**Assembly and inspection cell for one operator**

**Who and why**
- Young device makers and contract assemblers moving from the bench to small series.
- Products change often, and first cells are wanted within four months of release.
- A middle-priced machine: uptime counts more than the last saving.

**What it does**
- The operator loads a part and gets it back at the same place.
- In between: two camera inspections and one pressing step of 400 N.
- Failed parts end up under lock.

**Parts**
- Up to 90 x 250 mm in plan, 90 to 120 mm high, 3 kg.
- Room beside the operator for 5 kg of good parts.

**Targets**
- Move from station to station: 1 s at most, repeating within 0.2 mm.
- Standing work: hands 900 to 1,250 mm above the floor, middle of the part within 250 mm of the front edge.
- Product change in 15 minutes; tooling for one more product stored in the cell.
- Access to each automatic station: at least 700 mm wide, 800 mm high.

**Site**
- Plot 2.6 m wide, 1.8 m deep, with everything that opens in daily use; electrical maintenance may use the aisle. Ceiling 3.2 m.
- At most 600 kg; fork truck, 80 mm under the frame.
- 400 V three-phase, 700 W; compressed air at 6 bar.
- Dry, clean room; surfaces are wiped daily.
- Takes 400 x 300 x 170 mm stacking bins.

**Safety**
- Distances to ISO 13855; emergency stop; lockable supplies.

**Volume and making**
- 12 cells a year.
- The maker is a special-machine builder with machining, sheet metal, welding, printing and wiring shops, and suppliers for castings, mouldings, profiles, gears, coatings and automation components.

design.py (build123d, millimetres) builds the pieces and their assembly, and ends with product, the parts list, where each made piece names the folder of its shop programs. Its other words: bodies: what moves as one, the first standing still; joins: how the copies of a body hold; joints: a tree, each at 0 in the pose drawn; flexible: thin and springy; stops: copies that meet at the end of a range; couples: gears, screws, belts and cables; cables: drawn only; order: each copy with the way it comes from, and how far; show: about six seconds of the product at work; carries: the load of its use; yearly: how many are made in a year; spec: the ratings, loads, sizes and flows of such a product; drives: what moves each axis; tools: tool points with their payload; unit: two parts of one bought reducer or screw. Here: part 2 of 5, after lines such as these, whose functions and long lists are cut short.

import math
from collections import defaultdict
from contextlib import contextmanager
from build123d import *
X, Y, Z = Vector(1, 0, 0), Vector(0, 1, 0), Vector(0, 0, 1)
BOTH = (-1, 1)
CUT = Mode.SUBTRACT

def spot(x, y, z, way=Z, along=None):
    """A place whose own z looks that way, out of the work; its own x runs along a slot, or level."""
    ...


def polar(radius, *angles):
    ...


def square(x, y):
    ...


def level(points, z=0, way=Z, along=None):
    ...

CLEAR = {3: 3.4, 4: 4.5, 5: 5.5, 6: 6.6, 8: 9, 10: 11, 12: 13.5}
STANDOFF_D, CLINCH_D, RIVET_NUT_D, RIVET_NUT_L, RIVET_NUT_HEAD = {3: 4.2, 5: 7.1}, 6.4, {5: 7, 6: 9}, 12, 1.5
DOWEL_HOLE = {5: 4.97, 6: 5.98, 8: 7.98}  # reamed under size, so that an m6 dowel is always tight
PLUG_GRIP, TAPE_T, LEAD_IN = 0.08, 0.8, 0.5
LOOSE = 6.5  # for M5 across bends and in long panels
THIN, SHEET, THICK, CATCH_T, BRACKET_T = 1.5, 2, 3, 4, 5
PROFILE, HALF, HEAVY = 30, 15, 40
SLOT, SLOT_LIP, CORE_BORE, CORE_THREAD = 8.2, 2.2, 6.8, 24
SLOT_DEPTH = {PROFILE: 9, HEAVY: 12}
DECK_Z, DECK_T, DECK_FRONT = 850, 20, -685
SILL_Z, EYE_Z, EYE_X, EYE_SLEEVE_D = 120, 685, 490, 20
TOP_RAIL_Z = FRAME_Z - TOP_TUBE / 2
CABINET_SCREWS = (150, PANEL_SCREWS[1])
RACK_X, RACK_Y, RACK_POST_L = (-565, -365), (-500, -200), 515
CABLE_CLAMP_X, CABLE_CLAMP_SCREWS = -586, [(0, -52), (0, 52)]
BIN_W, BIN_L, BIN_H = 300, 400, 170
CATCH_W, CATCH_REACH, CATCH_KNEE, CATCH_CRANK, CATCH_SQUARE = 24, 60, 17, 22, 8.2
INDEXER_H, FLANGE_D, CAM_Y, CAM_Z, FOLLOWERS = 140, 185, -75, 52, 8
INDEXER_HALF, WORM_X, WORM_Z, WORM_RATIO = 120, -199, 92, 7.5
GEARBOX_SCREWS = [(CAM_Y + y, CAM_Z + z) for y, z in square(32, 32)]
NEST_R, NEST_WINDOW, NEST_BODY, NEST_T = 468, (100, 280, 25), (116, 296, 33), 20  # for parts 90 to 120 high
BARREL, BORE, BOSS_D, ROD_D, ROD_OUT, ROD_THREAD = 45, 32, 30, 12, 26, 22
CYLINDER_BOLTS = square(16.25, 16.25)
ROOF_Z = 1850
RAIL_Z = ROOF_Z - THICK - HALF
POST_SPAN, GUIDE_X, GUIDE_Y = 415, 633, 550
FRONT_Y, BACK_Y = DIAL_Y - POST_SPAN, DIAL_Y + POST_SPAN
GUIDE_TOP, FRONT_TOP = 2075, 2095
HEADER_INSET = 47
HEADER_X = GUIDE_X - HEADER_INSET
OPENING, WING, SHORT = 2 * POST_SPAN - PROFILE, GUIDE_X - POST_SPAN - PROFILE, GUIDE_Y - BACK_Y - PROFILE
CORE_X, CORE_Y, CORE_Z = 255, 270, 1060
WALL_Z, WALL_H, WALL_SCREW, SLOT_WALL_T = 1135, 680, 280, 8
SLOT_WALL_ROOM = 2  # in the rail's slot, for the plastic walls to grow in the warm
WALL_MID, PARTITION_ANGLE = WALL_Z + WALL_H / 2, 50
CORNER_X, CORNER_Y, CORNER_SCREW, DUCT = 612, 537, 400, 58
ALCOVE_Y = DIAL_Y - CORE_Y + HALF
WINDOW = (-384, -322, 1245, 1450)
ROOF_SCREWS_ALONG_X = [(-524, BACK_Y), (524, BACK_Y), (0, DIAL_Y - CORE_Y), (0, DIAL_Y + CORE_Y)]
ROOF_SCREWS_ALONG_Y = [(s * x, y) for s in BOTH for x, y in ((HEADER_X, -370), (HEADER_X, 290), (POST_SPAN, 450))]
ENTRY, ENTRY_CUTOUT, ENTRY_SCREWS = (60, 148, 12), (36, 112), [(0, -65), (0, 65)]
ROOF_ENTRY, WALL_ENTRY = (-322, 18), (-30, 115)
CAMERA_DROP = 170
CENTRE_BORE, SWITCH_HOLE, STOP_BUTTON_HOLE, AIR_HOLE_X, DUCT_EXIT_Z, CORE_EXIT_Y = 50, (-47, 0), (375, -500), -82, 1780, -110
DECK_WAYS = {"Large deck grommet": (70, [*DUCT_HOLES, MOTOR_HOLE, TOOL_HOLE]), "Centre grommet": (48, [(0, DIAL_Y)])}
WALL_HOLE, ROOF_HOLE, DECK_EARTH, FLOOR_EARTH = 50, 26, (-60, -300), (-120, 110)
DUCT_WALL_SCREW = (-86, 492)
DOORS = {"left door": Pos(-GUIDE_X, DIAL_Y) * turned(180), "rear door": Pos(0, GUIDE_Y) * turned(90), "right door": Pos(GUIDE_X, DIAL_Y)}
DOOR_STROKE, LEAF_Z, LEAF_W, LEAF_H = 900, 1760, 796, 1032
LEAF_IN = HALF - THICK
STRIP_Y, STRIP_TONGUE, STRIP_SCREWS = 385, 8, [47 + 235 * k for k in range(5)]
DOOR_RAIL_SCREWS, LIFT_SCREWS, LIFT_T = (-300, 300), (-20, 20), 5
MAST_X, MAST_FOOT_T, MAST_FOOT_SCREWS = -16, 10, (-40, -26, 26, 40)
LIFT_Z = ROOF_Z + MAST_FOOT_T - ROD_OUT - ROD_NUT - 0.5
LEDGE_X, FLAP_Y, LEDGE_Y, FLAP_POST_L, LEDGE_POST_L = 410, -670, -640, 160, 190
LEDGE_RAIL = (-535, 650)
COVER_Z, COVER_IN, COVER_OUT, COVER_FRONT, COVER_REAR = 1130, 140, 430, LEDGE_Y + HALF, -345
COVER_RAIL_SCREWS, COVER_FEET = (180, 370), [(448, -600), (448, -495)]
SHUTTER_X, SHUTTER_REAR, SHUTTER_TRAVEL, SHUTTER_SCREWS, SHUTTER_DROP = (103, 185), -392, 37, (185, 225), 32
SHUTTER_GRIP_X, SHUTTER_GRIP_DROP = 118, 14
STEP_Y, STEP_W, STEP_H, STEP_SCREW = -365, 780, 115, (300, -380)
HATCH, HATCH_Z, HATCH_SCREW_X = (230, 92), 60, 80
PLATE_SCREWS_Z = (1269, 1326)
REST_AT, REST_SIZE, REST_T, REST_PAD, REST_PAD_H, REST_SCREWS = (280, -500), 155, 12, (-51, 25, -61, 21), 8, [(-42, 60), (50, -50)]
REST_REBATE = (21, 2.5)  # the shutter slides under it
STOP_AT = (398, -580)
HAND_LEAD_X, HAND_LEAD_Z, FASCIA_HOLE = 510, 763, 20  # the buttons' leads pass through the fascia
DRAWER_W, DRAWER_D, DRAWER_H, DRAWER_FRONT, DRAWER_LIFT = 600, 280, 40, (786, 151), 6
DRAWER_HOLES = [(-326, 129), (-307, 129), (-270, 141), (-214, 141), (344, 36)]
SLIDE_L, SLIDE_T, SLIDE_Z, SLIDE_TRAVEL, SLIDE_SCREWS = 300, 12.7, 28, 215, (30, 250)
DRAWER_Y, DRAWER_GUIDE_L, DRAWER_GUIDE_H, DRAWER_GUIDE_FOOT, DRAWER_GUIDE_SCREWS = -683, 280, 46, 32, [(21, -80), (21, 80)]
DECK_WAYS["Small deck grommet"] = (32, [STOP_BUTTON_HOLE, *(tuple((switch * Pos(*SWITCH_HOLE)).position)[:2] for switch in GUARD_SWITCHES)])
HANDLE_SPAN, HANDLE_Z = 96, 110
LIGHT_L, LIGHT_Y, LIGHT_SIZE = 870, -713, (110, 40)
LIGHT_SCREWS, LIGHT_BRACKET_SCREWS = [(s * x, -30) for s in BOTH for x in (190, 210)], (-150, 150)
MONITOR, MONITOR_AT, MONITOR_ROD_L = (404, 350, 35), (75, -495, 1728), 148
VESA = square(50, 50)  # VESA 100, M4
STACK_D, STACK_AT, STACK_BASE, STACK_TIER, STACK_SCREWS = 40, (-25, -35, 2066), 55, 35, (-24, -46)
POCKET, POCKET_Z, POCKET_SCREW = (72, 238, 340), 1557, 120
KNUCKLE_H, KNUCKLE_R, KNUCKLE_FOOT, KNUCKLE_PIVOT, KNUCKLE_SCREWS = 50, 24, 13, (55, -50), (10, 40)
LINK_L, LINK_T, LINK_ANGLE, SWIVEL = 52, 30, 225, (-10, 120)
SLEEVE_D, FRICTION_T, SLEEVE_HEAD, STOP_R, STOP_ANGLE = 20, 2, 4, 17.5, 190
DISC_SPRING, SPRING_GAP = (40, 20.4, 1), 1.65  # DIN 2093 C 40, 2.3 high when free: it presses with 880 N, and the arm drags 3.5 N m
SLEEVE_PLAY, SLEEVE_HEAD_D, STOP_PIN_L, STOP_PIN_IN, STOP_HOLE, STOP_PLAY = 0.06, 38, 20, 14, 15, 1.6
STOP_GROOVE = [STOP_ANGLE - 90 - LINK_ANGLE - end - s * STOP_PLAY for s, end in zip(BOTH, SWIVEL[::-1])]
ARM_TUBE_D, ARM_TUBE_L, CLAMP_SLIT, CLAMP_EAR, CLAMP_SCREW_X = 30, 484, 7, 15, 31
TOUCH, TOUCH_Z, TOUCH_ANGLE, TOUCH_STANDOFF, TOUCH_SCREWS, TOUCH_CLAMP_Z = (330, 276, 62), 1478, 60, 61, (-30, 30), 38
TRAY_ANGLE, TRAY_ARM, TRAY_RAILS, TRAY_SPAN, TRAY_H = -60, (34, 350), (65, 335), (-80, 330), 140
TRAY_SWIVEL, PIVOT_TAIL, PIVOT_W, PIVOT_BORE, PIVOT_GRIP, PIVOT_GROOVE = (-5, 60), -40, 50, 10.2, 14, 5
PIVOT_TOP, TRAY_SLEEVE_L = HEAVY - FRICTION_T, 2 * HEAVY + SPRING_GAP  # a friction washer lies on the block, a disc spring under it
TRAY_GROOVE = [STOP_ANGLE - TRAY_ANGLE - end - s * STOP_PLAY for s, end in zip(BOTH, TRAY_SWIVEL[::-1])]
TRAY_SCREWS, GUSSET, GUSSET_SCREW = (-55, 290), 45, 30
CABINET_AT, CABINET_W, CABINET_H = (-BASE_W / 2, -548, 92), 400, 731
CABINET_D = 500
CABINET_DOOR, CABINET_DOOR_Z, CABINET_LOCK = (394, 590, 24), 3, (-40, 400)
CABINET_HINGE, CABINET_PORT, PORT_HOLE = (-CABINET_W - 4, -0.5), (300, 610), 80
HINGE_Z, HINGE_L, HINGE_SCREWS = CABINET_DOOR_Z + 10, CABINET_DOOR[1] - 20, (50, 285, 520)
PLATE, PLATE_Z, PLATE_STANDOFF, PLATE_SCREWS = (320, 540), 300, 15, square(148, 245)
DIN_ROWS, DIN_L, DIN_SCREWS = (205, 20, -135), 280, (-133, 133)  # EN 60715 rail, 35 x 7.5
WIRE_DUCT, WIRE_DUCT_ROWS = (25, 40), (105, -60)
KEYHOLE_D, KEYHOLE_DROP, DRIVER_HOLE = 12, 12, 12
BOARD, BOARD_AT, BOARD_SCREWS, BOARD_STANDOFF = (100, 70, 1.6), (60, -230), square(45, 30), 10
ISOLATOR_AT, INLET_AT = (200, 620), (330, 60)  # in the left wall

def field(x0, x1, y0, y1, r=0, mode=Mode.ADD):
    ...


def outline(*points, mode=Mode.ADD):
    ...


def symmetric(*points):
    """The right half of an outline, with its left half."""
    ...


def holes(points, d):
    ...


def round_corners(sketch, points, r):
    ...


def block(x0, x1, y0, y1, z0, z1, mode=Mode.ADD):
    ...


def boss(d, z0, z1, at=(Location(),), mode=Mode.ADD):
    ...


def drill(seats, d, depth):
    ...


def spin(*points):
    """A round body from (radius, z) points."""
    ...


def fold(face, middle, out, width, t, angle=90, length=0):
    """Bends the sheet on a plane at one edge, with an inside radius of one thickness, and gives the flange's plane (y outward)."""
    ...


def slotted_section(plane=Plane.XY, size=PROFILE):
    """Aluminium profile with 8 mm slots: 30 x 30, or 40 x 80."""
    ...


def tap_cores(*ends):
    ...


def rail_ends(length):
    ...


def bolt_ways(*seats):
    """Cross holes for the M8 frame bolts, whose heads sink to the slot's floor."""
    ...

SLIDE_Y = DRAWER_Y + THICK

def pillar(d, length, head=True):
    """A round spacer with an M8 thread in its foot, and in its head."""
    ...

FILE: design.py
CAMERA_SEATS = [spot(x, 30 + THICK, -75, Y) for x in (-15, 15)]
RING_SEATS = level([(-36, 0), (36, 0)], THICK - CAMERA_DROP)
CAMERA_RAIL_SEATS = level([(0, 55), (0, 85)], 0, -Z, Y)


def make_camera_bracket():
    """Drawn about the optical axis, from the rail's underside."""
    web = Plane.XZ.offset(-30 - THICK)
    with BuildPart() as bracket:
        with BuildSketch(web):
            field(-45, 45, 2 * THICK - CAMERA_DROP, -2 * THICK)
        extrude(amount=THICK)
        fold(web, (0, -2 * THICK), (0, 1), 90, THICK, -90, 62)
        fold(web, (0, 2 * THICK - CAMERA_DROP), (0, -1), 90, THICK, 90, 55)
        drill(CAMERA_SEATS + RING_SEATS, CLEAR[4], THICK)
        drill([spot(0, 0, THICK - CAMERA_DROP)], 32, THICK)
        boss(CLEAR[5], 0, THICK, CAMERA_RAIL_SEATS, CUT)
    return bracket.part


# ======== Enclosure
def post_bolts(*heights):
    return [spot(HALF, 0, z - DECK_Z, X) for z in heights]


def post(length, foot=True, head=False, bolts=()):
    """Upright profile: tapped at foot or head, with frame bolts through its +x face."""
    with BuildPart() as bar:
        extrude(slotted_section(), length)
        tap_cores(*[spot(0, 0, 0, -Z)] * foot, *[spot(0, 0, length)] * head)
        if bolts:
            bolt_ways(*post_bolts(*bolts))
    return bar.part


def rail(length, bolts=(), tapped=True):
    """Level profile along x."""
    with BuildPart() as bar:
        extrude(slotted_section(Plane.YZ), length / 2, both=True)
        if tapped:
            tap_cores(*rail_ends(length))
        if bolts:
            bolt_ways(*bolts)
    return bar.part


def through(way, *places):
    return [spot(*(X * x + way * HALF), way) for x in places]


WING_BOLTS = through(-Y, WING / 2 + HALF - HEADER_INSET)
SHORT_BOLTS = through(-Y, SHORT / 2 + HALF - HEADER_INSET)
HEADER_BOLTS = through(-Y, -CORE_Y, CORE_Y)
HANGER_BOLTS, CAMERA_RAIL_BOLTS = through(Z, -CORE_X, CORE_X), through(-Y, -NEST_R, NEST_R)
FLAP_BOLTS = through(Z, -LEDGE_X, LEDGE_X)
LEDGE_BOLTS = through(Z, *(s * LEDGE_X - sum(LEDGE_RAIL) / 2 for s in BOTH))
LAMP_RAIL_BOLTS = through(Z, MONITOR_AT[0])


def make_front_post():
    return post(FRONT_TOP - DECK_Z, bolts=(RAIL_Z, FRONT_TOP - HALF))


def make_guide_post():
    return post(GUIDE_TOP - DECK_Z, bolts=(RAIL_Z,))


def make_inner_post():
    return post(RAIL_Z + HALF - DECK_Z, bolts=(RAIL_Z,))


def make_hanging_post():
    return post(RAIL_Z - HALF - CORE_Z, foot=False, head=True)


def make_flap_post():
    return post(FLAP_POST_L, head=True)


def make_ledge_post():
    return post(LEDGE_POST_L, head=True)


def make_rack_post():
    return post(RACK_POST_L, head=True)


def make_wing_rail():
    return rail(WING, WING_BOLTS)


def make_short_rail():
    return rail(SHORT, SHORT_BOLTS)


def make_side_header():
    return rail(OPENING, HEADER_BOLTS)


def make_rear_header():
    return rail(OPENING)


def make_cross_rail():
    return rail(2 * HEADER_X - PROFILE, HANGER_BOLTS + CAMERA_RAIL_BOLTS)


def make_camera_rail():
    return rail(2 * CORE_Y - PROFILE)


def make_lamp_rail():
    return rail(2 * GUIDE_X - PROFILE, LAMP_RAIL_BOLTS)


def make_flap_rail():
    return rail(2 * LEDGE_X + PROFILE, FLAP_BOLTS, tapped=False)


def make_ledge_rail():
    return rail(LEDGE_RAIL[1] - LEDGE_RAIL[0], LEDGE_BOLTS, tapped=False)


def slot_wall(span, cable_way=False):
    """Stands on the deck, in the slots of two posts and a rail."""
    edge = SLOT_DEPTH[PROFILE] - 0.4
    with BuildPart() as wall:
        with BuildSketch():
            field(-span / 2 - edge, span / 2 + edge, 0, RAIL_Z - HALF - DECK_Z + SLOT_DEPTH[PROFILE] - SLOT_WALL_ROOM)
            if cable_way:
                field(-50, 50, DUCT_EXIT_Z - DECK_Z - 22, DUCT_EXIT_Z - DECK_Z + 22, 10, CUT)
        extrude(amount=SLOT_WALL_T / 2, both=True)
    return wall.part


def make_left_wing_wall():
    return slot_wall(WING)


def make_right_wing_wall():
    with BuildPart() as wall:
        add(slot_wall(WING))
        with BuildSketch():
            with Locations(WALL_ENTRY):
                RectangleRounded(*ENTRY_CUTOUT, 3)
        extrude(amount=SLOT_WALL_T, both=True, mode=CUT)
        drill([Pos(*WALL_ENTRY) * seat for seat in level(ENTRY_SCREWS, SLOT_WALL_T / 2)], CLEAR[5], SLOT_WALL_T)
    return wall.part


def make_duct_wall():
    with BuildPart() as wall:
        add(slot_wall(WING, cable_way=True))
        drill(level([DUCT_WALL_SCREW], SLOT_WALL_T / 2), CLEAR[5], SLOT_WALL_T)
    return wall.part


def make_short_wall():
    return slot_wall(SHORT, cable_way=True)


CORNER_SEATS = [spot(x - CORNER_X, y - CORNER_Y, s * CORNER_SCREW, way, Z) for s in BOTH for x, y, way in ((GUIDE_X, BACK_Y + HALF, Y), (POST_SPAN + HALF, GUIDE_Y, X))]


def make_corner_cover():
    """The hollow rear corner, which is a cable duct; drawn from the middle of its outer edge."""
    height, bend, side = ROOF_Z - DECK_Z, 2 * SHEET, Plane.YZ.offset(-SHEET)
    deep, wide = CORNER_Y - BACK_Y - HALF, CORNER_X - POST_SPAN - HALF
    with BuildPart() as cover:
        with BuildSketch(side):
            field(bend - deep, -bend, -height / 2, height / 2)
        extrude(amount=SHEET)
        fold(side, (bend - deep, 0), (-1, 0), height, SHEET, 90, 30)
        back = fold(side, (-bend, 0), (1, 0), height, SHEET, -90, wide - 2 * bend)
        fold(back, (0, wide - 2 * bend), (0, 1), height, SHEET, 90, 24)
        boss(LOOSE, 0, SHEET, CORNER_SEATS, CUT)
    return cover.part


def wall_seats(x, y, way):
    """The upper and lower slot nut of a wall; walls are drawn about the dial's axis, from half their height."""
    return [spot(x, y, s * WALL_SCREW, way, Z) for s in BOTH]


ALCOVE_BACK_SEATS = [seat for s in BOTH for seat in wall_seats(s * CORE_X, HALF - CORE_Y, Y)]
ALCOVE_SIDE_SEATS = [seat for s in BOTH for seat in wall_seats(s * OPENING / 2, -POST_SPAN, X * -s)]
CORE_SIDE_SEATS, PARTITION_SEATS = wall_seats(CORE_X + HALF, CORE_Y, X), wall_seats(OPENING / 2, POST_SPAN, -X)
PART_SENSOR_Z, SCREEN_HOLE = 1085, (0, 1620)


def make_alcove_wall():
    back, half = Plane.XZ.offset(CORE_Y - HALF - SHEET), OPENING / 2 - 2 * SHEET
    with BuildPart() as wall:
        with BuildSketch(back):
            Rectangle(2 * half, WALL_H)
            field(-CORE_X - HALF, CORE_X + HALF, CORE_Z - WALL_MID, 0)
            field(*WINDOW[:2], WINDOW[2] - WALL_MID, WINDOW[3] - WALL_MID, 15, CUT)
            holes([(0, PART_SENSOR_Z - WALL_MID)], 12.5)
            holes([(SCREEN_HOLE[0], SCREEN_HOLE[1] - WALL_MID)], WALL_HOLE)
            with Locations((0, COVER_Z + HATCH_Z - WALL_MID)):
                RectangleRounded(140, 90, 20, mode=CUT)  # hand hole behind the hatch, for the part sensor
        extrude(amount=SHEET)
        for s in BOTH:
            fold(back, (s * half, 0), (s, 0), WALL_H, SHEET, 90, POST_SPAN - CORE_Y + PROFILE - 2 * SHEET)
        boss(LOOSE, 0, SHEET, ALCOVE_BACK_SEATS + ALCOVE_SIDE_SEATS, CUT)
    return wall.part


def make_window():
    with BuildPart() as pane:
        with BuildSketch():
            RectangleRounded(WINDOW[1] - WINDOW[0] + 20, WINDOW[3] - WINDOW[2] + 20, 20)
        extrude(amount=THICK)
    return pane.part


def make_right_core_wall():
    side, front = Plane.YZ.offset(CORE_X + HALF), HALF - CORE_Y + 3 * SHEET
    low, high = CORE_Z - WALL_MID, WALL_H / 2
    with BuildPart() as wall:
        with BuildSketch(side):
            field(front, CORE_Y + HALF, low, high)
            holes([(CORE_EXIT_Y, DUCT_EXIT_Z - WALL_MID)], WALL_HOLE)  # cable way
        extrude(amount=SHEET)
        fold(side, (front, (low + high) / 2), (-1, 0), high - low, SHEET, -90, 26)
        boss(LOOSE, 0, 2 * SHEET, CORE_SIDE_SEATS + ALCOVE_BACK_SEATS[2:], CUT)
    return wall.part


def left_hand(right):
    with BuildPart() as left:
        mirror(right, Plane.YZ)
    return left.part


def make_left_core_wall():
    return left_hand(make_right_core_wall())


def make_rear_core_wall():
    with BuildPart() as wall:
        with BuildSketch():
            field(-CORE_X - HALF, CORE_X + HALF, CORE_Z - WALL_MID, WALL_H / 2, 2)
            holes(square(CORE_X, WALL_SCREW), LOOSE)
        extrude(amount=SHEET)
    return wall.part


def make_partition():
    """Runs aslant from the core to an inner post, over the baffles."""
    side, start = Plane.YZ.offset(CORE_X + HALF + SHEET), CORE_Y + HALF
    step = OPENING / 2 - CORE_X - HALF - 2 * SHEET
    slant = (step - 3 * SHEET * (1 - math.cos(math.radians(PARTITION_ANGLE)))) / math.sin(math.radians(PARTITION_ANGLE))
    with BuildPart() as wall:
        with BuildSketch(side):
            field(CORE_Y - HALF, start, -WALL_H / 2, WALL_H / 2)
        extrude(amount=SHEET)
        web = fold(side, (start, 0), (1, 0), WALL_H, SHEET, PARTITION_ANGLE, slant)
        fold(web, (0, slant), (0, 1), WALL_H, SHEET, -PARTITION_ANGLE, 34)
        boss(LOOSE, 0, 2 * SHEET, CORE_SIDE_SEATS + PARTITION_SEATS, CUT)
    return wall.part


def make_roof():
    side, notch, edge = GUIDE_X - HALF - 2, CORNER_X - SHEET - 1, CORNER_Y - SHEET - 1
    with BuildPart() as roof:
        with BuildSketch():
            outline(*symmetric((OPENING / 2 - 5, ALCOVE_Y - PROFILE), (OPENING / 2 - 5, FRONT_Y - HALF), (side, FRONT_Y - HALF), (side, BACK_Y + HALF - 1),
                               (notch, BACK_Y + HALF - 1), (notch, edge - DUCT), (notch - DUCT, edge - DUCT), (notch - DUCT, edge)))
            with Locations(*(door * Pos(MAST_X, 0) for door in DOORS.values())):
                RectangleRounded(BOSS_D + 4, BOSS_D + 4, 5, mode=CUT)
                holes([(AIR_HOLE_X - MAST_X, 0)], ROOF_HOLE)  # air and sensor lines
            with Locations(ROOF_ENTRY):
                RectangleRounded(*ENTRY_CUTOUT, 3, mode=CUT)
                holes(ENTRY_SCREWS, CLINCH_D)
            holes(ROOF_SCREWS_ALONG_X + ROOF_SCREWS_ALONG_Y, LOOSE)
            holes([door * Pos(-HEADER_INSET, y) for door in DOORS.values() for y in MAST_FOOT_SCREWS], LOOSE)
        extrude(amount=THICK)
    return roof.part


# ======== Doors
LEAF_SCREWS = [(s * STRIP_Y, z) for s in BOTH for z in STRIP_SCREWS]


def make_door_leaf():
    with BuildPart() as leaf:
        with BuildSketch():
            field(-LEAF_W / 2, LEAF_W / 2, 0, LEAF_H, 2)
            holes(LEAF_SCREWS + [(y, HALF) for y in DOOR_RAIL_SCREWS + LIFT_SCREWS], LOOSE)
        extrude(amount=THICK)
    return leaf.part


def make_edge_strip():
    """Its tongue runs in the guide post's slot with 0.3 a side."""
    shoulder = OPENING / 2 - STRIP_Y - 0.5
    with BuildPart() as strip:
        with BuildSketch():
            field(-LEAF_IN, LEAF_IN, shoulder - PROFILE, shoulder)
            field(0.3 - SLOT / 2, SLOT / 2 - 0.3, shoulder, shoulder + STRIP_TONGUE)
        extrude(amount=LEAF_H)
        drill([spot(LEAF_IN, 0, z, X) for z in STRIP_SCREWS], 5, 2 * LEAF_IN)
    return strip.part


def make_door_rail():
    return rail(LEAF_W, tapped=False)


def make_lift_bracket():
    back, top = Plane.YZ.offset(LEAF_IN - LIFT_T), LIFT_Z - LEAF_Z
    with BuildPart() as bracket:
        with BuildSketch(back):
            field(-32, 32, 2, top - 2 * LIFT_T)
            holes([(y, HALF) for y in LIFT_SCREWS], CLEAR[5])
        extrude(amount=LIFT_T)
        fold(back, (0, top - 2 * LIFT_T), (0, 1), 64, LIFT_T, -90, LEAF_IN - 2 * LIFT_T - MAST_X + 13.5)
        drill([spot(MAST_X, 0, top)], 11.5, LIFT_T)
    return bracket.part


def make_mast_foot():
    with BuildPart() as foot:
        with BuildSketch():
            field(-44, 26, -50, 50, 5)
            holes([(0, 0)], BOSS_D + 0.5)
            holes([(-HEADER_INSET - MAST_X, y) for y in MAST_FOOT_SCREWS], CLEAR[5])
        extrude(amount=MAST_FOOT_T)
        with Locations(*level(CYLINDER_BOLTS, 0, -Z)):
            CounterSinkHole(CLEAR[6] / 2, 6.75, MAST_FOOT_T, 90)
    return foot.part


# ======== Loading place; covers and shutters are drawn from the top of the covers' front edge
COVER_SEATS = [spot(x, 0, DECK_Z + LEDGE_POST_L + HALF - COVER_Z, Y) for x in COVER_RAIL_SCREWS]


def side_cover():
    top, bend, height = Plane.XY.offset(-SHEET), 2 * SHEET, COVER_Z - DECK_Z - 4 * SHEET
    post_y, rear = FRONT_Y - HALF - 2 - COVER_FRONT, COVER_REAR - COVER_FRONT
    with BuildPart() as cover:
        with BuildSketch(top):
            field(COVER_IN, COVER_OUT - bend, bend, post_y)
            field(COVER_IN, OPENING / 2 - 1, bend, rear)
            field(COVER_OUT - bend - SHEET, COVER_OUT, 0, bend + SHEET, mode=CUT)  # corner relief
            holes([(STEP_SCREW[0], STEP_SCREW[1] - COVER_FRONT)], CLINCH_D)
        extrude(amount=SHEET)
        width = COVER_OUT - bend - SHEET - COVER_IN
        fold(top, (COVER_IN + width / 2, bend), (0, -1), width, SHEET, -90, 86)
        width = post_y - bend - SHEET
        skirt = fold(top, (COVER_OUT - bend, post_y - width / 2), (1, 0), width, SHEET, -90, height)
        fold(skirt, (0, height), (0, 1), width, SHEET, 90, 28)
        boss(LOOSE, 0, SHEET, COVER_SEATS, CUT)
        drill([spot(x, 0, -SHUTTER_DROP, -Y) for x in SHUTTER_SCREWS], CLINCH_D, SHEET)
        drill([spot(x, y - COVER_FRONT, DECK_Z + SHEET - COVER_Z) for x, y in COVER_FEET], LOOSE, SHEET)
    return cover.part


def make_right_cover():
    with BuildPart() as cover:
        add(side_cover())
        drill([spot(STOP_AT[0], STOP_AT[1] - COVER_FRONT, 0)], 22.5, SHEET)  # IEC 60947-5-1 button hole
        drill([spot(REST_AT[0] + x, REST_AT[1] + y - COVER_FRONT, 0) for x, y in REST_SCREWS], CLEAR[5], SHEET)
    return cover.part


def make_left_cover():
    return left_hand(side_cover())


def make_right_shutter():
    inner, outer = SHUTTER_X
    with BuildPart() as shutter:
        with BuildSketch():
            field(inner, outer, SHEET, SHUTTER_REAR - COVER_FRONT)
        extrude(amount=SHEET)
        fold(Plane.XY, ((inner + outer) / 2, SHEET), (0, -1), outer - inner, SHEET, -90)
        with BuildSketch(Plane.XZ):
            field(inner, outer, -56, -SHEET)
            field(inner, SHUTTER_SCREWS[1] + 12, -SHUTTER_DROP - 13, -SHUTTER_DROP + 13, 5)
            with Locations(((sum(SHUTTER_SCREWS) - SHUTTER_TRAVEL) / 2, -SHUTTER_DROP)):
                SlotCenterToCenter(SHUTTER_SCREWS[1] - SHUTTER_SCREWS[0] + SHUTTER_TRAVEL - 0.3, 5.3, mode=CUT)
            holes([(SHUTTER_GRIP_X, -SHUTTER_GRIP_DROP)], 5)
        extrude(amount=SHEET)
    return shutter.part


def make_left_shutter():
    return left_hand(make_right_shutter())


def make_alcove_step():
    """Drawn from the foot of its front face."""
    face, bend, depth = Plane.XZ.offset(-SHEET), 2 * SHEET, ALCOVE_Y - STEP_Y - 1
    with BuildPart() as step:
        with BuildSketch(face):
            field(-STEP_W / 2, STEP_W / 2, bend, STEP_H - bend)
            field(-65, 65, HATCH_Z - 35, HATCH_Z + 35, 8, CUT)
            holes([(s * HATCH_SCREW_X, HATCH_Z - 15) for s in BOTH], CLINCH_D)
        extrude(amount=SHEET)
        fold(face, (0, bend), (0, -1), STEP_W, SHEET, 90, 22)
        fold(face, (0, STEP_H - bend), (0, 1), STEP_W, SHEET, -90, depth - bend)
        for s in BOTH:
            block(s * CORE_X - HALF - 1, s * CORE_X + HALF + 1, depth - PROFILE, depth, STEP_H - SHEET, STEP_H, CUT)
            drill([spot(s * STEP_SCREW[0], STEP_SCREW[1] - STEP_Y, SHEET)], LOOSE, SHEET)
    return step.part


STEP_BRACKET_SEAT = spot(0, 0, -26, -Y, Z)


def make_step_bracket():
    """On a hanging post; the step, and with it the covers' rear edge, rests on it"""
    with BuildPart() as bracket:
        with BuildSketch(Plane.XZ):
            field(-HALF, HALF, -45, -2 * THICK)
        extrude(amount=THICK)
        fold(Plane.XZ, (0, -2 * THICK), (0, 1), PROFILE, THICK, 90, 16)
        boss(CLEAR[5], 0, THICK, [STEP_BRACKET_SEAT], CUT)
    return bracket.part


def make_hatch():
    with BuildPart() as hatch:
        with BuildSketch():
            RectangleRounded(*HATCH, 4)
            holes([(s * HATCH_SCREW_X, -15) for s in BOTH], CLEAR[5])
        extrude(amount=SHEET)
    return hatch.part


def make_alcove_plate():
    """Drawn from its lower screw."""
    with BuildPart() as plate:
        with BuildSketch():
            field(-45, 327, -20, 72, 18)
            holes([(0, z - PLATE_SCREWS_Z[0]) for z in PLATE_SCREWS_Z], CLEAR[5])
            with Locations((136, 42), (165, 10), (252, 10)):
                SlotOverall(32, 5, mode=CUT)
        extrude(amount=THICK)
    return plate.part


def make_part_rest():
    with BuildPart() as rest:
        with BuildSketch():
            RectangleRounded(REST_SIZE, REST_SIZE, 14)
            holes(REST_SCREWS, 5)
        extrude(amount=REST_T)
        with BuildSketch(Plane.XY.offset(REST_T)):
            field(*REST_PAD, 10)
        extrude(amount=REST_PAD_H)
        block(-REST_SIZE / 2, REST_REBATE[0] - REST_SIZE / 2, -REST_SIZE / 2, REST_SIZE / 2, 0, REST_REBATE[1], CUT)
    return rest.part


HANDLE_SEATS = [spot(s * HANDLE_SPAN / 2, SHEET, HANDLE_Z, Y) for s in BOTH]


def make_drawer():
    """Its front guards the room under the dial, and its pan catches what falls past the rim."""
    bend, half = 2 * SHEET, DRAWER_W / 2 - 2 * SHEET
    with BuildPart() as drawer:
        with BuildSketch():
            field(-half, half, bend + SHEET, DRAWER_D - bend - SHEET)
            field(SHEET - half, half - SHEET, bend, DRAWER_D - bend)
        extrude(amount=SHEET)
        for s in BOTH:
            fold(Plane.XY, (s * half, DRAWER_D / 2), (s, 0), DRAWER_D - 2 * (bend + SHEET), SHEET, 90, DRAWER_H - bend)
        fold(Plane.XY, (0, DRAWER_D - bend), (0, 1), 2 * (half - SHEET), SHEET, 90, DRAWER_H - bend)
        front = fold(Plane.XY, (0, bend), (0, -1), 2 * (half - SHEET), SHEET, 90, bend)
        with BuildSketch(front):
            field(-DRAWER_FRONT[0] / 2, DRAWER_FRONT[0] / 2, bend, DRAWER_FRONT[1] - bend, 2)
        extrude(amount=SHEET)
        drill(HANDLE_SEATS, CLEAR[5], SHEET)
        drill([spot(x, 0, z, -Y) for x, z in DRAWER_HOLES], 4, SHEET)
        drill([spot(s * DRAWER_W / 2, SLIDE_Y - DRAWER_Y + y, SLIDE_Z - DRAWER_LIFT, X * s) for s in BOTH for y in SLIDE_SCREWS], CLEAR[4], SHEET)
    return drawer.part


def make_drawer_guide():
    """An angle that holds a ball slide; drawn from the foot of that face"""
    with BuildPart() as guide:
        with BuildSketch(Plane.YZ):
            field(-DRAWER_GUIDE_L / 2, DRAWER_GUIDE_L / 2, 2 * THICK, DRAWER_GUIDE_H)
            holes([(y - DRAWER_GUIDE_L / 2, SLIDE_Z) for y in SLIDE_SCREWS], CLEAR[4])
        extrude(amount=THICK)
        fold(Plane.YZ, (0, 2 * THICK), (0, -1), DRAWER_GUIDE_L, THICK, 90, DRAWER_GUIDE_FOOT - 2 * THICK)
        drill(level(DRAWER_GUIDE_SCREWS, THICK), LOOSE, THICK)
    return guide.part


# ======== Brackets of lamps, screen and documents
def make_light_bracket():
    """Drawn from the middle of the lamp rail."""
    light = LIGHT_Y - FRONT_Y
    with BuildPart() as bracket:
        with BuildSketch() as plan:
            outline(*symmetric((113, -60), (113, light - 47), (225, light - 47), (225, light + 58), (167, light + 58), (167, HALF)))
            round_corners(plan, symmetric((113, -60), (167, light + 58)), 15)
            holes([(x, 0) for x in LIGHT_BRACKET_SCREWS] + [(x, light + y) for x, y in LIGHT_SCREWS], CLEAR[5])
            holes([(s * 197, light + 5) for s in BOTH], CLEAR[5])
        extrude(amount=BRACKET_T)
    return bracket.part


def make_monitor_rod():
    return pillar(16, MONITOR_ROD_L)


MONITOR_HANG = (0, FRONT_Y - MONITOR_AT[1], FRONT_TOP - PROFILE - SHEET - MONITOR_ROD_L - MONITOR_AT[2])

def make_monitor_bracket():
    back, top = Plane.XZ.offset(-BRACKET_T), MONITOR_HANG[2] - 2 * BRACKET_T
    with BuildPart() as bracket:
        with BuildSketch(back):
            outline(*symmetric((60, -60), (60, 60), (25, 110), (25, top)))
            holes(VESA, CLEAR[4])
        extrude(amount=BRACKET_T)
        fold(back, (0, top), (0, 1), 50, BRACKET_T, -90, 44)
        drill([spot(*MONITOR_HANG)], CLEAR[8], BRACKET_T)
    return bracket.part


STACK_SEATS = [spot(0, 0, z, -Y, Z) for z in STACK_SCREWS]


def make_stack_bracket():
    left, right = STACK_AT[0] - STACK_D / 2, HALF
    with BuildPart() as bracket:
        with BuildSketch(Plane.XZ):
            outline((left, -2 * BRACKET_T), (left, -30), (-HALF, -58), (right, -58), (right, -2 * BRACKET_T))
        extrude(amount=BRACKET_T)
        fold(Plane.XZ, ((left + right) / 2, -2 * BRACKET_T), (0, 1), right - left, BRACKET_T, 90, 15)
        with BuildSketch(Plane.XY.offset(-BRACKET_T)):
            field(left, left + STACK_D, STACK_AT[1], -15)
            with Locations(STACK_AT[:2]):
                Circle(STACK_D / 2)
            holes([STACK_AT[:2]], 12.5)
        extrude(amount=BRACKET_T)
        boss(CLEAR[5], 0, BRACKET_T, STACK_SEATS, CUT)
    return bracket.part


POCKET_SEATS = [spot(0, 0, s * POCKET_SCREW, -Y, Z) for s in BOTH]


def make_pocket_channel():
    half = POCKET[0] / 2 + TAPE_T - SHEET
    with BuildPart() as channel:
        with BuildSketch(Plane.XZ):
            Rectangle(2 * half, POCKET[2] + 8)
        extrude(amount=SHEET)
        for s in BOTH:
            fold(Plane.XZ, (s * half, 0), (s, 0), POCKET[2] + 8, SHEET, 90, 18)
        boss(CLEAR[5], 0, SHEET, POCKET_SEATS, CUT)
    return channel.part


def make_document_pocket():
    half, nose = POCKET[0] / 2 - 2 * THICK, Plane.XZ.offset(POCKET[1] - THICK)
    with BuildPart() as pocket:
        with BuildSketch(nose):
            Rectangle(2 * half, POCKET[2])
        extrude(amount=THICK)
        for s in BOTH:
            fold(nose, (s * half, 0), (s, 0), POCKET[2], THICK, -90, POCKET[1] - 2 * THICK - 2 * SHEET)
    return pocket.part


def make_pocket_floor():
    with BuildPart() as floor:
        with BuildSketch():
            field(THICK - POCKET[0] / 2, POCKET[0] / 2 - THICK, THICK - POCKET[1], -2 * SHEET, 4)
        extrude(amount=THICK)
    return floor.part


# ======== Panel arm
KNUCKLE_SEATS = [spot(-KNUCKLE_PIVOT[0], -KNUCKLE_PIVOT[1], z, X, Z) for z in KNUCKLE_SCREWS]
STOP_PIN = polar(STOP_R, STOP_ANGLE)
STOP_SEATS = level(STOP_PIN, KNUCKLE_H) + level(STOP_PIN, 0, -Z)  # above for the panel arm, below for the tray


def make_knuckle():
    """Drawn about its pivot."""
    back, post_y = -KNUCKLE_PIVOT[0], -KNUCKLE_PIVOT[1]
    with BuildPart() as knuckle:
        with BuildSketch() as plan:
            outline((back, post_y + HALF - 1), (back, 10), (-KNUCKLE_R, -KNUCKLE_R), (0, -KNUCKLE_R), (0, KNUCKLE_R), (back + KNUCKLE_FOOT, KNUCKLE_R), (back + KNUCKLE_FOOT, post_y + HALF - 1))
            Circle(KNUCKLE_R)
            round_corners(plan, [(back + KNUCKLE_FOOT, KNUCKLE_R), (back, 10), (-KNUCKLE_R, -KNUCKLE_R)], 10)
            holes([(0, 0)], 10)
        extrude(amount=KNUCKLE_H)
        drill(STOP_SEATS, DOWEL_HOLE[5], STOP_HOLE)
        drill(STOP_SEATS, 4.8, STOP_HOLE + 1)
        boss(CLEAR[6], 0, KNUCKLE_FOOT, KNUCKLE_SEATS, CUT)
    return knuckle.part


def clamp_eye(x):
    """A slit eye for the tube, with its ears toward +x."""
    with Locations((x, 0)):
        Circle(KNUCKLE_R)
    field(x, x + CLAMP_SCREW_X + 9, -CLAMP_EAR, CLAMP_EAR)


def slit_eye(x):
    with Locations(spot(x, 0, LINK_T), spot(x, 0, 0, -Z)):
        CounterSinkHole(ARM_TUBE_D / 2, ARM_TUBE_D / 2 + LEAD_IN, LINK_T / 2 + 1, 90)
    block(x, x + CLAMP_SCREW_X + 9, -CLAMP_SLIT / 2, CLAMP_SLIT / 2, 0, LINK_T, CUT)
    drill([clamp_seat(x)], CLEAR[6], CLAMP_EAR)
    drill([clamp_seat(x)], 6, 2 * CLAMP_EAR)


def clamp_seat(x):
    return spot(x + CLAMP_SCREW_X, CLAMP_EAR, LINK_T / 2, Y)


def stop_groove(angles, z, depth):
    """The stop pin runs in it"""
    with BuildSketch(Plane.XY.offset(z)) as groove:
        with BuildLine(mode=Mode.PRIVATE) as path:
            CenterArc((0, 0), STOP_R, angles[0], angles[1] - angles[0])
        SlotArc(path.edge(), 6)
    extrude(groove.sketch, depth, dir=Z, mode=CUT)


def link_plan():
    with BuildSketch() as plan:
        Circle(KNUCKLE_R)
        field(0, LINK_L, -KNUCKLE_R, KNUCKLE_R)
        clamp_eye(LINK_L)
        round_corners(plan, [(LINK_L + 19, s * CLAMP_EAR) for s in BOTH], 9)
    return plan.sketch


def make_arm_link():
    with BuildPart() as link:
        extrude(link_plan(), LINK_T)
        drill([spot(0, 0, LINK_T)], SLEEVE_D, LINK_T)
        slit_eye(LINK_L)
        stop_groove(STOP_GROOVE, 0, 5)
    return link.part


SLEEVE_L = FRICTION_T + LINK_T + SPRING_GAP


def flanged_sleeve(length):
    """Its screw clamps it to the knuckle, so that neither turns with the arm."""
    bore, journal = PIVOT_BORE / 2, (SLEEVE_D - SLEEVE_PLAY) / 2
    with BuildPart() as sleeve:
        spin((bore, 0), (journal - 0.5, 0), (journal, 0.5), (journal, length), (SLEEVE_HEAD_D / 2, length), (SLEEVE_HEAD_D / 2, length + SLEEVE_HEAD), (bore, length + SLEEVE_HEAD))
    return sleeve.part


def make_pivot_sleeve():
    return flanged_sleeve(SLEEVE_L)


def make_friction_washer():
    with BuildPart() as washer:
        with BuildSketch():
            Circle(14.5)
            holes([(0, 0)], SLEEVE_D + 0.3)
        extrude(amount=FRICTION_T)
    return washer.part


def make_arm_tube():
    with BuildPart() as tube:
        with BuildSketch():
            Circle(ARM_TUBE_D / 2)
            Circle(ARM_TUBE_D / 2 - SHEET, mode=CUT)
        extrude(amount=ARM_TUBE_L)
    return tube.part


TOUCH_SEATS = [spot(12 - TOUCH_STANDOFF, y, LINK_T / 2, X) for y in TOUCH_SCREWS]


def clamp_plan():
    with BuildSketch() as plan:
        clamp_eye(0)
        field(-TOUCH_STANDOFF, 0, -CLAMP_EAR, CLAMP_EAR)
        field(-TOUCH_STANDOFF, 12 - TOUCH_STANDOFF, -40, 40)
        round_corners(plan, [(x, s * CLAMP_EAR) for s in BOTH for x in (19, -19, 12 - TOUCH_STANDOFF)], 9)
    return plan.sketch


def make_panel_clamp():
    with BuildPart() as clamp:
        extrude(clamp_plan(), LINK_T)
        slit_eye(0)
        drill(TOUCH_SEATS, CLEAR[5], 12)
    return clamp.part


# ======== Outfeed tray; drawn from the pivot
PIVOT_BOLTS = [spot(TRAY_ARM[0], 0, s * HEAVY / 2, -X) for s in BOTH]


def make_pivot_block():
    """The arm's solid end, which turns on the tray sleeve under the knuckle."""
    with BuildPart() as end:
        block(PIVOT_TAIL, TRAY_ARM[0], -PIVOT_W / 2, PIVOT_W / 2, -HEAVY, PIVOT_TOP)
        with Locations(spot(0, 0, PIVOT_TOP), spot(0, 0, -HEAVY, -Z)):
            CounterSinkHole(SLEEVE_D / 2, SLEEVE_D / 2 + LEAD_IN, HEAVY, 90)
        boss(CLEAR[8], 0, PIVOT_GRIP, PIVOT_BOLTS, CUT)
        boss(14, PIVOT_GRIP, TRAY_ARM[0] - PIVOT_TAIL, PIVOT_BOLTS, CUT)
        stop_groove(TRAY_GROOVE, PIVOT_TOP - PIVOT_GROOVE, PIVOT_GROOVE)
    return end.part


def make_tray_sleeve():
    return flanged_sleeve(TRAY_SLEEVE_L)  # greased on its journal and under the spring, dry on its end face


def make_tray_arm():
    with BuildPart() as arm:
        extrude(slotted_section(Plane.YZ.offset(TRAY_ARM[0]), HEAVY), TRAY_ARM[1] - TRAY_ARM[0])
        tap_cores(*PIVOT_BOLTS)
    return arm.part


def make_tray_rail():
    return rail(TRAY_SPAN[1] - HEAVY / 2, tapped=False)


def make_tray_stub():
    return rail(-TRAY_SPAN[0] - HEAVY / 2, tapped=False)


TRAY_SEATS = level([(x, y) for x in TRAY_RAILS for y in TRAY_SCREWS], 0, -Z, Y)


def make_tray():
    bend, floor = 2 * THIN, Plane.XY.offset(-TRAY_H)
    x0, x1, y0, y1 = TRAY_RAILS[0] - HALF + bend, TRAY_RAILS[1] + HALF - bend, TRAY_SPAN[0] + bend, TRAY_SPAN[1] - bend
    with BuildPart() as tray:
        with BuildSketch(floor):
            field(x0, x1, y0 + THIN, y1 - THIN)
            field(x0 + THIN, x1 - THIN, y0, y1)
        extrude(amount=THIN)
        for s, x, y in zip(BOTH, (x0, x1), (y0, y1)):
            fold(floor, ((x0 + x1) / 2, y), (0, s), x1 - x0 - bend, THIN, 90, TRAY_H - 3 * bend)
            side = fold(floor, (x, (y0 + y1) / 2), (s, 0), y1 - y0 - bend, THIN, 90, TRAY_H - 2 * bend)
            fold(side, (0, TRAY_H - 2 * bend), (0, 1), y1 - y0 - bend, THIN, 90, 22)
        boss(LOOSE, 0, THIN, TRAY_SEATS, CUT)
        drill([spot(x1 + bend, y, -18, X) for y in (-55, 260)], 10, THIN)
    return tray.part


# ======== Cabinet
CABINET_SEATS = [spot(-SHEET, -x - CABINET_AT[1], z - CABINET_AT[2], -X) for x in CABINET_SCREWS for z in (SILL_Z, TOP_RAIL_Z)]
DRIVER_SEATS = [spot(-CABINET_W, seat.position.Y, seat.position.Z, -X) for seat in CABINET_SEATS]
CABINET_BACK = spot(-CABINET_W / 2, CABINET_D, PLATE_Z, -Y)
ISOLATOR_SEAT, INLET_SEAT = (spot(-CABINET_W, y, z, -X) for y, z in (ISOLATOR_AT, INLET_AT))


def hinge_seats(side):
    """From the foot of the hinge's axis: +1 in the cabinet, -1 in the door."""
    return [spot(2.5, side * 11, z + side * 10, -X) for z in HINGE_SCREWS]


def make_cabinet_front():
    """Front frame and the wall next to the base, which hangs on its upper screws by two keyholes."""
    face, bend = Plane.XZ.offset(-SHEET), 2 * SHEET
    with BuildPart() as front:
        with BuildSketch(face):
            field(-CABINET_W, -bend, 0, CABINET_H)
            field(20 - CABINET_W, -20, 25, CABINET_DOOR[1] - 15, 5, CUT)
        extrude(amount=SHEET)
        fold(face, (-bend, CABINET_H / 2), (1, 0), CABINET_H, SHEET, -90, CABINET_D - bend - SHEET)
        drill(CABINET_SEATS[::2], LOOSE, SHEET)
        with BuildSketch(Plane.YZ), Locations(*((seat.position.Y, seat.position.Z - KEYHOLE_DROP) for seat in CABINET_SEATS[1::2])):
            Circle(KEYHOLE_D / 2)
            SlotCenterPoint((0, KEYHOLE_DROP / 2), (0, KEYHOLE_DROP), CLEAR[5] + 0.5)
        extrude(amount=-SHEET, mode=CUT)
        drill([spot(0, *CABINET_PORT, X)], PORT_HOLE, SHEET)
    return front.part


def make_cabinet_back():
    """Back and left wall."""
    face, bend = Plane.XZ.offset(-CABINET_D), 2 * SHEET
    with BuildPart() as back:
        with BuildSketch(face):
            field(bend - CABINET_W, 0, 0, CABINET_H)
            with Locations((-CABINET_W / 2, 660)), GridLocations(100, 18, 3, 4):
                SlotOverall(80, 5, mode=CUT)  # vents
        extrude(amount=SHEET)
        fold(face, (bend - CABINET_W, CABINET_H / 2), (-1, 0), CABINET_H, SHEET, 90, CABINET_D - bend - SHEET)
        boss(STANDOFF_D[5], 0, SHEET, [CABINET_BACK * seat for seat in level(PLATE_SCREWS)], CUT)
        drill([ISOLATOR_SEAT, INLET_SEAT], 22.5, SHEET)
        drill(DRIVER_SEATS, DRIVER_HOLE, SHEET)
        drill([Pos(*CABINET_HINGE, HINGE_Z) * seat for seat in hinge_seats(1)], CLINCH_D, 2 * SHEET)
    return back.part


def make_cabinet_end():
    with BuildPart() as end:
        with BuildSketch():
            RectangleRounded(CABINET_W, CABINET_D, SHEET)
        extrude(amount=SHEET)
    return end.part


def make_cabinet_mat():
    with BuildPart() as mat:
        with BuildSketch():
            RectangleRounded(CABINET_W - 8, CABINET_D - 8, SHEET)
        extrude(amount=THICK)
    return mat.part


def make_cabinet_door():
    """Drawn from the middle of its face."""
    (width, height, depth), bend, face = CABINET_DOOR, 2 * SHEET, Plane.XZ.offset(-SHEET)
    with BuildPart() as door:
        with BuildSketch(face):
            Rectangle(width - 2 * bend, height - 3 * bend)
            Rectangle(width - 3 * bend, height - 2 * bend)
            holes([(CABINET_LOCK[0] + CABINET_W - width / 2, CABINET_LOCK[1] - CABINET_DOOR_Z - height / 2)], 16.3)
        extrude(amount=SHEET)
        for s in BOTH:
            fold(face, (s * (width / 2 - bend), 0), (s, 0), height - 3 * bend, SHEET, -90, depth - bend)
            fold(face, (0, s * (height / 2 - bend)), (0, s), width - 3 * bend, SHEET, -90, depth - bend)
        drill([Pos(CABINET_HINGE[0] + CABINET_W - width / 2, CABINET_HINGE[1] + depth + 1, -HINGE_L / 2) * seat for seat in hinge_seats(-1)], CLINCH_D, 2 * SHEET)
    return door.part


def make_mounting_plate():
    with BuildPart() as plate:
        with BuildSketch():
            RectangleRounded(*PLATE, 4)
            holes(PLATE_SCREWS, LOOSE)
            holes([(x, y) for x in DIN_SCREWS for y in DIN_ROWS + WIRE_DUCT_ROWS], CLINCH_D)
            holes([(BOARD_AT[0] + x, BOARD_AT[1] + y) for x, y in BOARD_SCREWS], STANDOFF_D[3])
        extrude(amount=SHEET)
    return plate.part


def make_bin_catch():
    """Cranked toward the panel, so that its tongue hangs in front of the bin's rim."""
    web = CATCH_CRANK - 3 * CATCH_T
    with BuildPart() as cam:
        with BuildSketch():
            field(-CATCH_W / 2, CATCH_KNEE, -CATCH_W / 2, CATCH_W / 2)
            Rectangle(CATCH_SQUARE, CATCH_SQUARE, mode=CUT)
        extrude(amount=CATCH_T)
        crank = fold(Plane.XY, (CATCH_KNEE, 0), (1, 0), CATCH_W, CATCH_T, -90, web)
        fold(crank, (0, web), (0, 1), CATCH_W, CATCH_T, 90, CATCH_REACH - CATCH_KNEE - 3 * CATCH_T)
    return cam.part


def make_door_catch():
    with BuildPart() as cam:
        with BuildSketch():
            field(-14, 32, -16, 16, 8)
            Rectangle(CATCH_SQUARE, CATCH_SQUARE, mode=CUT)
        extrude(amount=CATCH_T)
    return cam.part


def make_lamp_board():
    with BuildPart() as board:
        with BuildSketch():
            Rectangle(*BOARD[:2])
            holes(BOARD_SCREWS, 3.2)
        extrude(amount=BOARD[2])
    return board.part


# ======== Standard parts
KEY = {3: 2, 4: 2.5, 5: 3, 6: 4, 8: 5, 10: 6}


def hexagon(across, z0, z1, mode=Mode.ADD):
    with BuildSketch(Plane.XY.offset(z0)) as flats:
        RegularPolygon(across / 2, 6, major_radius=False)
    extrude(flats.sketch, z1 - z0, mode=mode)


def make_button_screw(d, length):
    head, height = {3: (5.7, 1.65), 4: (7.6, 2.2), 5: (9.5, 2.75), 6: (10.5, 3.3), 8: (14, 4.4)}[d]
    with BuildPart() as screw:
        spin((0, -length), (d / 2, -length), (d / 2, 0), (head / 2, 0), (head / 2, height / 4), (head / 4, height), (0, height))
        hexagon(KEY[d], height / 3, height, CUT)
    return screw.part


def make_cap_screw(d, length):
    with BuildPart() as screw:
        boss(d, -length, 0)
        boss({5: 8.5, 6: 10, 8: 13, 10: 16}[d], 0, d)
        hexagon(KEY[d] + 1, d / 2, d, CUT)
    return screw.part


def make_countersunk_screw(d, length):
    with BuildPart() as screw:
        spin((0, -length), (d / 2, -length), (d / 2, -0.62 * d), (1.12 * d, 0), (0, 0))
        hexagon(KEY[d], -d / 2, 0, CUT)
    return screw.part


def make_hexagon_bolt(d, length):
    with BuildPart() as bolt:
        boss(d, -length, 0)
        hexagon(10, 0, 4)
    return bolt.part


def make_nut(d, across, height):
    with BuildPart() as nut:
        hexagon(across, 0, height)
        boss(d, 0, height, mode=CUT)
    return nut.part


def make_ring(bore, outside, height):
    with BuildPart() as ring:
        boss(outside, 0, height)
        boss(bore, 0, height, mode=CUT)
    return ring.part


def make_disc_spring():
    """As fitted, and drawn 0.3 into the sleeve's head, on which it presses."""
    outer, inner, t = DISC_SPRING[0] / 2, DISC_SPRING[1] / 2, DISC_SPRING[2]
    with BuildPart() as spring:
        spin((outer, 0), (outer, t), (inner, SPRING_GAP + 0.3), (inner, SPRING_GAP + 0.3 - t), (outer - 0.5, 0))
    return spring.part


def make_dowel(d, length):
    with BuildPart() as pin:
        boss(d, 0, length)
        chamfer(pin.edges().filter_by(GeomType.CIRCLE), d / 10)
    return pin.part


def make_hammer_nut():
    """Drawn from the profile's face, turned across the slot, which runs along x."""
    with BuildPart() as nut:
        spin((2.5, -6.5), (6.4, -6.5), (7.9, -4.9), (7.9, -SLOT_LIP), (3.8, -SLOT_LIP), (3.8, -0.7), (2.5, -0.7))
        Box(7.8, 20, 20, mode=Mode.INTERSECT)
    return nut.part


def make_press_nut():
    with BuildPart() as nut:
        spin((2.5, -0.9), (CLINCH_D / 2, -0.9), (CLINCH_D / 2, 0), (4.35, 0), (4.35, 2), (2.5, 2))
    return nut.part


def make_rivet_nut(d):
    shank = RIVET_NUT_D[d] / 2
    with BuildPart() as nut:  # drawn without the bulge that setting raises behind the wall
        spin((d / 2, -RIVET_NUT_L), (shank, -RIVET_NUT_L), (shank, -RIVET_NUT_HEAD), (shank + RIVET_NUT_HEAD, 0), (d / 2, 0))
    return nut.part


def make_rod_locknut():
    with BuildPart() as nut:
        hexagon(16, 0, 8.4)
        boss(14, 8.4, 11.4)
        boss(10, 0, 11.4, mode=CUT)
    return nut.part


SLOT_BLOCK_THREADS = level([(z - KNUCKLE_SCREWS[0], 0) for z in KNUCKLE_SCREWS], -0.7)


def make_slot_block():
    """Drawn from the profile's face at its first thread; the slot runs along x."""
    with BuildPart() as nut:
        with BuildSketch(Plane.YZ.offset(-25)):
            outline(*symmetric((4.5, -8.3), (7.9, -4.9), (7.9, -SLOT_LIP), (3.9, -SLOT_LIP), (3.9, -0.7)))
        extrude(amount=80)
        drill(SLOT_BLOCK_THREADS, 6, 8)
    return nut.part


GROMMETS = {"Port grommet": (PORT_HOLE, SHEET), "Wall grommet": (WALL_HOLE, SHEET), "Roof grommet": (ROOF_HOLE, THICK), "Fascia grommet": (FASCIA_HOLE, THIN),
            **{name: (d, DECK_T) for name, (d, _) in DECK_WAYS.items()}}


def make_grommet(hole, wall):
    with BuildPart() as ring:
        seat = hole / 2
        spin((seat - 2, -wall - 3), (seat, -wall - 3), (seat + 1, -wall), (seat, -wall), (seat, 0), (seat + 4, 0), (seat + 4, 2), (seat - 2, 2))
    return ring.part


def make_cable_clamp():
    with BuildPart() as saddle:
        with BuildSketch(Plane.YZ):
            field(-40, 40, -40, 78, 39)
            field(-62, 62, 0, SHEET)
            field(-35, 35, -40, 73, 34, CUT)
            field(-62, 62, -40, 0, mode=CUT)
        extrude(amount=10, both=True)
        drill(level(CABLE_CLAMP_SCREWS, SHEET), CLEAR[5], SHEET)
    return saddle.part


def make_earth_screw():
    with BuildPart() as screw:
        boss(5, -10, 0)
        boss(10, 0, 2)
        hexagon(8, 2, 6)
    return screw.part


def make_tube_plug():
    """Its shank is ribbed; it is drawn smooth"""
    with BuildPart() as plug:
        boss(ARM_TUBE_D - 0.5, 0, 3)
        boss(ARM_TUBE_D - 2 * SHEET + PLUG_GRIP, -12, 0)
    return plug.part


def make_blind_grommet():
    with BuildPart() as plug:
        add(make_grommet(DRIVER_HOLE, SHEET))
        boss(DRIVER_HOLE, 0, 2)
    return plug.part


def make_foam_tape():
    with BuildPart() as tape:
        block(-TAPE_T / 2, TAPE_T / 2, -21, -6, -POCKET[2] / 2 + 5, POCKET[2] / 2 - 5)
    return tape.part


def make_earth_stud():
    """Nuts and washer go on after welding; they are drawn as one with the stud"""
    with BuildPart() as stud:
        boss(6, 0, 20)
        boss(11, 2, 3)
        hexagon(10, 3, 14)
    return stud.part


def make_thumb_screw():
    with BuildPart() as screw:
        spin((0, -8), (2.5, -8), (2.5, 0), (5, 0), (5, 10), (7, 10), (7, 16), (0, 16))
    return screw.part


def make_shutter_grip():
    with BuildPart() as grip:
        boss(11, 0, 45)
        fillet(grip.edges().sort_by(Axis.Z)[-1], 2)
        boss(5, 0, 12, mode=CUT)
    return grip.part


def make_levelling_foot():
    with BuildPart() as foot:
        spin((0, 0), (40, 0), (40, 6), (30, 15), (13, 24), (13, 27), (8, 27), (8, 125), (0, 125))
        hexagon(19, 27, 37)
    return foot.part


def make_eye_bolt():
    with BuildPart() as bolt:
        boss(12, -20.5, 0)
        boss(30, 0, 12)
        with Locations(Pos(0, 0, 30) * Rot(0, 90, 0)):
            Torus(21, 6)
    return bolt.part


def make_end_cap(size):
    """Its pins are ribbed; they are drawn smooth"""
    cells = [(0, 0)] if size == PROFILE else [(0, s * size / 2) for s in BOTH]
    with BuildPart() as cap:
        with BuildSketch():
            RectangleRounded(size, size * len(cells), 2)
        extrude(amount=4)
        for cell, d in zip(cells, (CORE_BORE + PLUG_GRIP, CORE_BORE - 0.8)):
            boss(d, -10, 0, level([cell]))
    return cap.part


def make_gusset():
    with BuildPart() as gusset:
        with BuildSketch(Plane.YZ):
            outline((0, 0), (GUSSET, 0), (GUSSET, 4), (4, GUSSET), (0, GUSSET))
        extrude(amount=14, both=True)
        block(-11, 11, 4, GUSSET, 4, GUSSET, CUT)
        drill([spot(0, GUSSET_SCREW, 4), spot(0, 4, GUSSET_SCREW, Y)], CLEAR[5], 4)
    return gusset.part


def make_gusset_cap():
    with BuildPart() as cap:
        block(-14, 14, -29, 29, 0, 2)
        block(-11, 11, -12, 12, -5, 0)
    return cap.part


def make_handle():
    with BuildPart() as handle:
        with BuildLine(Plane.XZ):
            FilletPolyline((-HANDLE_SPAN / 2, 0), (-HANDLE_SPAN / 2, 36), (HANDLE_SPAN / 2, 36), (HANDLE_SPAN / 2, 0), radius=15)
        with BuildSketch(), Locations((-HANDLE_SPAN / 2, 0)):
            Circle(4.5)
        sweep()
        boss(5, 0, 12, level([(s * HANDLE_SPAN / 2, 0) for s in BOTH]), CUT)
    return handle.part


SLIDE_RUNNER_SEATS, SLIDE_RAIL_SEATS = ([spot(x, y, 0, way) for y in SLIDE_SCREWS] for x, way in ((0, -X), (SLIDE_T, X)))


def make_slide_rail():
    """Both members are drawn from the slide's front end, on the drawer's side; solid and without the balls"""
    with BuildPart() as rail:
        block(1.5, SLIDE_T, 0, SLIDE_L, -17.5, 17.5)
        block(0, 3, 0, SLIDE_L, -8.5, 8.5, CUT)
        block(2.95, 6.55, 0, SLIDE_L, -11.05, 11.05, CUT)
        block(6, 9.5, SLIDE_L - 15 - SLIDE_TRAVEL, SLIDE_L - 5, 4.5, 9.5, CUT)  # its ends are the stops
        drill(SLIDE_RAIL_SEATS, 4, 7)
    return rail.part


def make_slide_runner():
    with BuildPart() as runner:
        block(0, 3, 0, SLIDE_L, -8, 8)
        block(3, 6.5, 0, SLIDE_L, -11, 11)
        block(6, 9, SLIDE_L - 15, SLIDE_L - 5, 5, 9)
        drill(SLIDE_RUNNER_SEATS, 4, 7)
    return runner.part


def make_bin():
    """Euro stacking container, 400 x 300."""
    with BuildPart() as box:
        block(13 - BIN_W / 2, BIN_W / 2 - 13, 13 - BIN_L / 2, BIN_L / 2 - 13, 0, BIN_H)
        for z0, z1 in ((12, 16), (BIN_H - 30, BIN_H - 26), (BIN_H - 5, BIN_H)):
            with BuildSketch(Plane.XY.offset(z0)):
                RectangleRounded(BIN_W, BIN_L, 10)
            extrude(amount=z1 - z0)
        for s in BOTH:
            for offset in (95, 130):
                block(s * offset - 2, s * offset + 2, -BIN_L / 2, BIN_L / 2, 12, BIN_H)
                block(-BIN_W / 2, BIN_W / 2, s * (offset + 48), s * (offset + 52), 12, BIN_H)
            for offset in (38, 55):
                block(s * offset - 1, s * offset + 1, -BIN_L / 2, BIN_L / 2, BIN_H - 30, BIN_H)
        block(-40, 40, 2 - BIN_L / 2, BIN_L / 2 - 2, BIN_H - 58, BIN_H - 55)  # grip ledges
        block(15 - BIN_W / 2, BIN_W / 2 - 15, 15 - BIN_L / 2, BIN_L / 2 - 15, 3, BIN_H, CUT)
    return box.part


def make_cable_entry():
    with BuildPart() as frame:
        with BuildSketch():
            RectangleRounded(*ENTRY[:2], 4)
            holes(ENTRY_SCREWS, CLEAR[5])
            holes([(-4, 0), (4, 0)], 7)
        extrude(amount=ENTRY[2])
        with BuildSketch(Plane.XY.offset(2)):
            RectangleRounded(*ENTRY_CUTOUT, 3)
        extrude(amount=ENTRY[2], mode=CUT)
    return frame.part


LOCK_GRIP, LOCK_SQUARE = 27.5, 3.5


def make_lock_body():
    with BuildPart() as body:
        spin((5.05, 1 - LOCK_GRIP), (8, 1 - LOCK_GRIP), (8, 0), (11, 0), (10, 4), (7, 4), (7, 1), (5.05, 1))
    return body.part


def make_lock_plug():
    with BuildPart() as plug:
        spin((0, -LOCK_GRIP), (6.5, -LOCK_GRIP), (6.5, 0.95 - LOCK_GRIP), (5, 0.95 - LOCK_GRIP), (5, 1.05), (6.8, 1.05), (6.8, 4), (0, 4))
        block(-4, 4, -4, 4, -LOCK_GRIP - LOCK_SQUARE, -LOCK_GRIP)
        block(-4, 4, -1, 1, -8, 4, CUT)
        boss(5, -LOCK_GRIP - LOCK_SQUARE, 9 - LOCK_GRIP, mode=CUT)
    return plug.part


def make_hinge_leaf(side):
    """Half of a continuous hinge; the cabinet's half (+1) holds the pin."""
    length = HINGE_L
    with BuildPart() as leaf:
        block(2.5, 4, side * 4.5, side * 20, 0, length)
        for k in range(side < 0, 9, 2):
            boss(7, k * length / 9 + 0.1, (k + 1) * length / 9 - 0.1)
            block(2.5, 4, 0, side * 5, k * length / 9 + 0.1, (k + 1) * length / 9 - 0.1)
        boss(4 if side > 0 else 4.1, 0, length, mode=Mode.ADD if side > 0 else CUT)
        drill(hinge_seats(side), CLEAR[5], THIN)
    return leaf.part


# ======== Rotary indexer and gearmotor, about the dial's axis
CAM_AXIS = spot(0, CAM_Y, CAM_Z, X)
MOTOR_AXIS = spot(WORM_X, CAM_Y, WORM_Z, Y)
GEARBOX_SEATS = [spot(-INDEXER_HALF, y, z, -X) for y, z in GEARBOX_SCREWS]
MOTOR_LEADS = {"stator": (55, 140), "brake": (44, 252), "encoder": (29, 295)}
WHEEL_Z, BEARING_Z, BEARING_H, CAM_SEAT = 93, 103, 16, 90
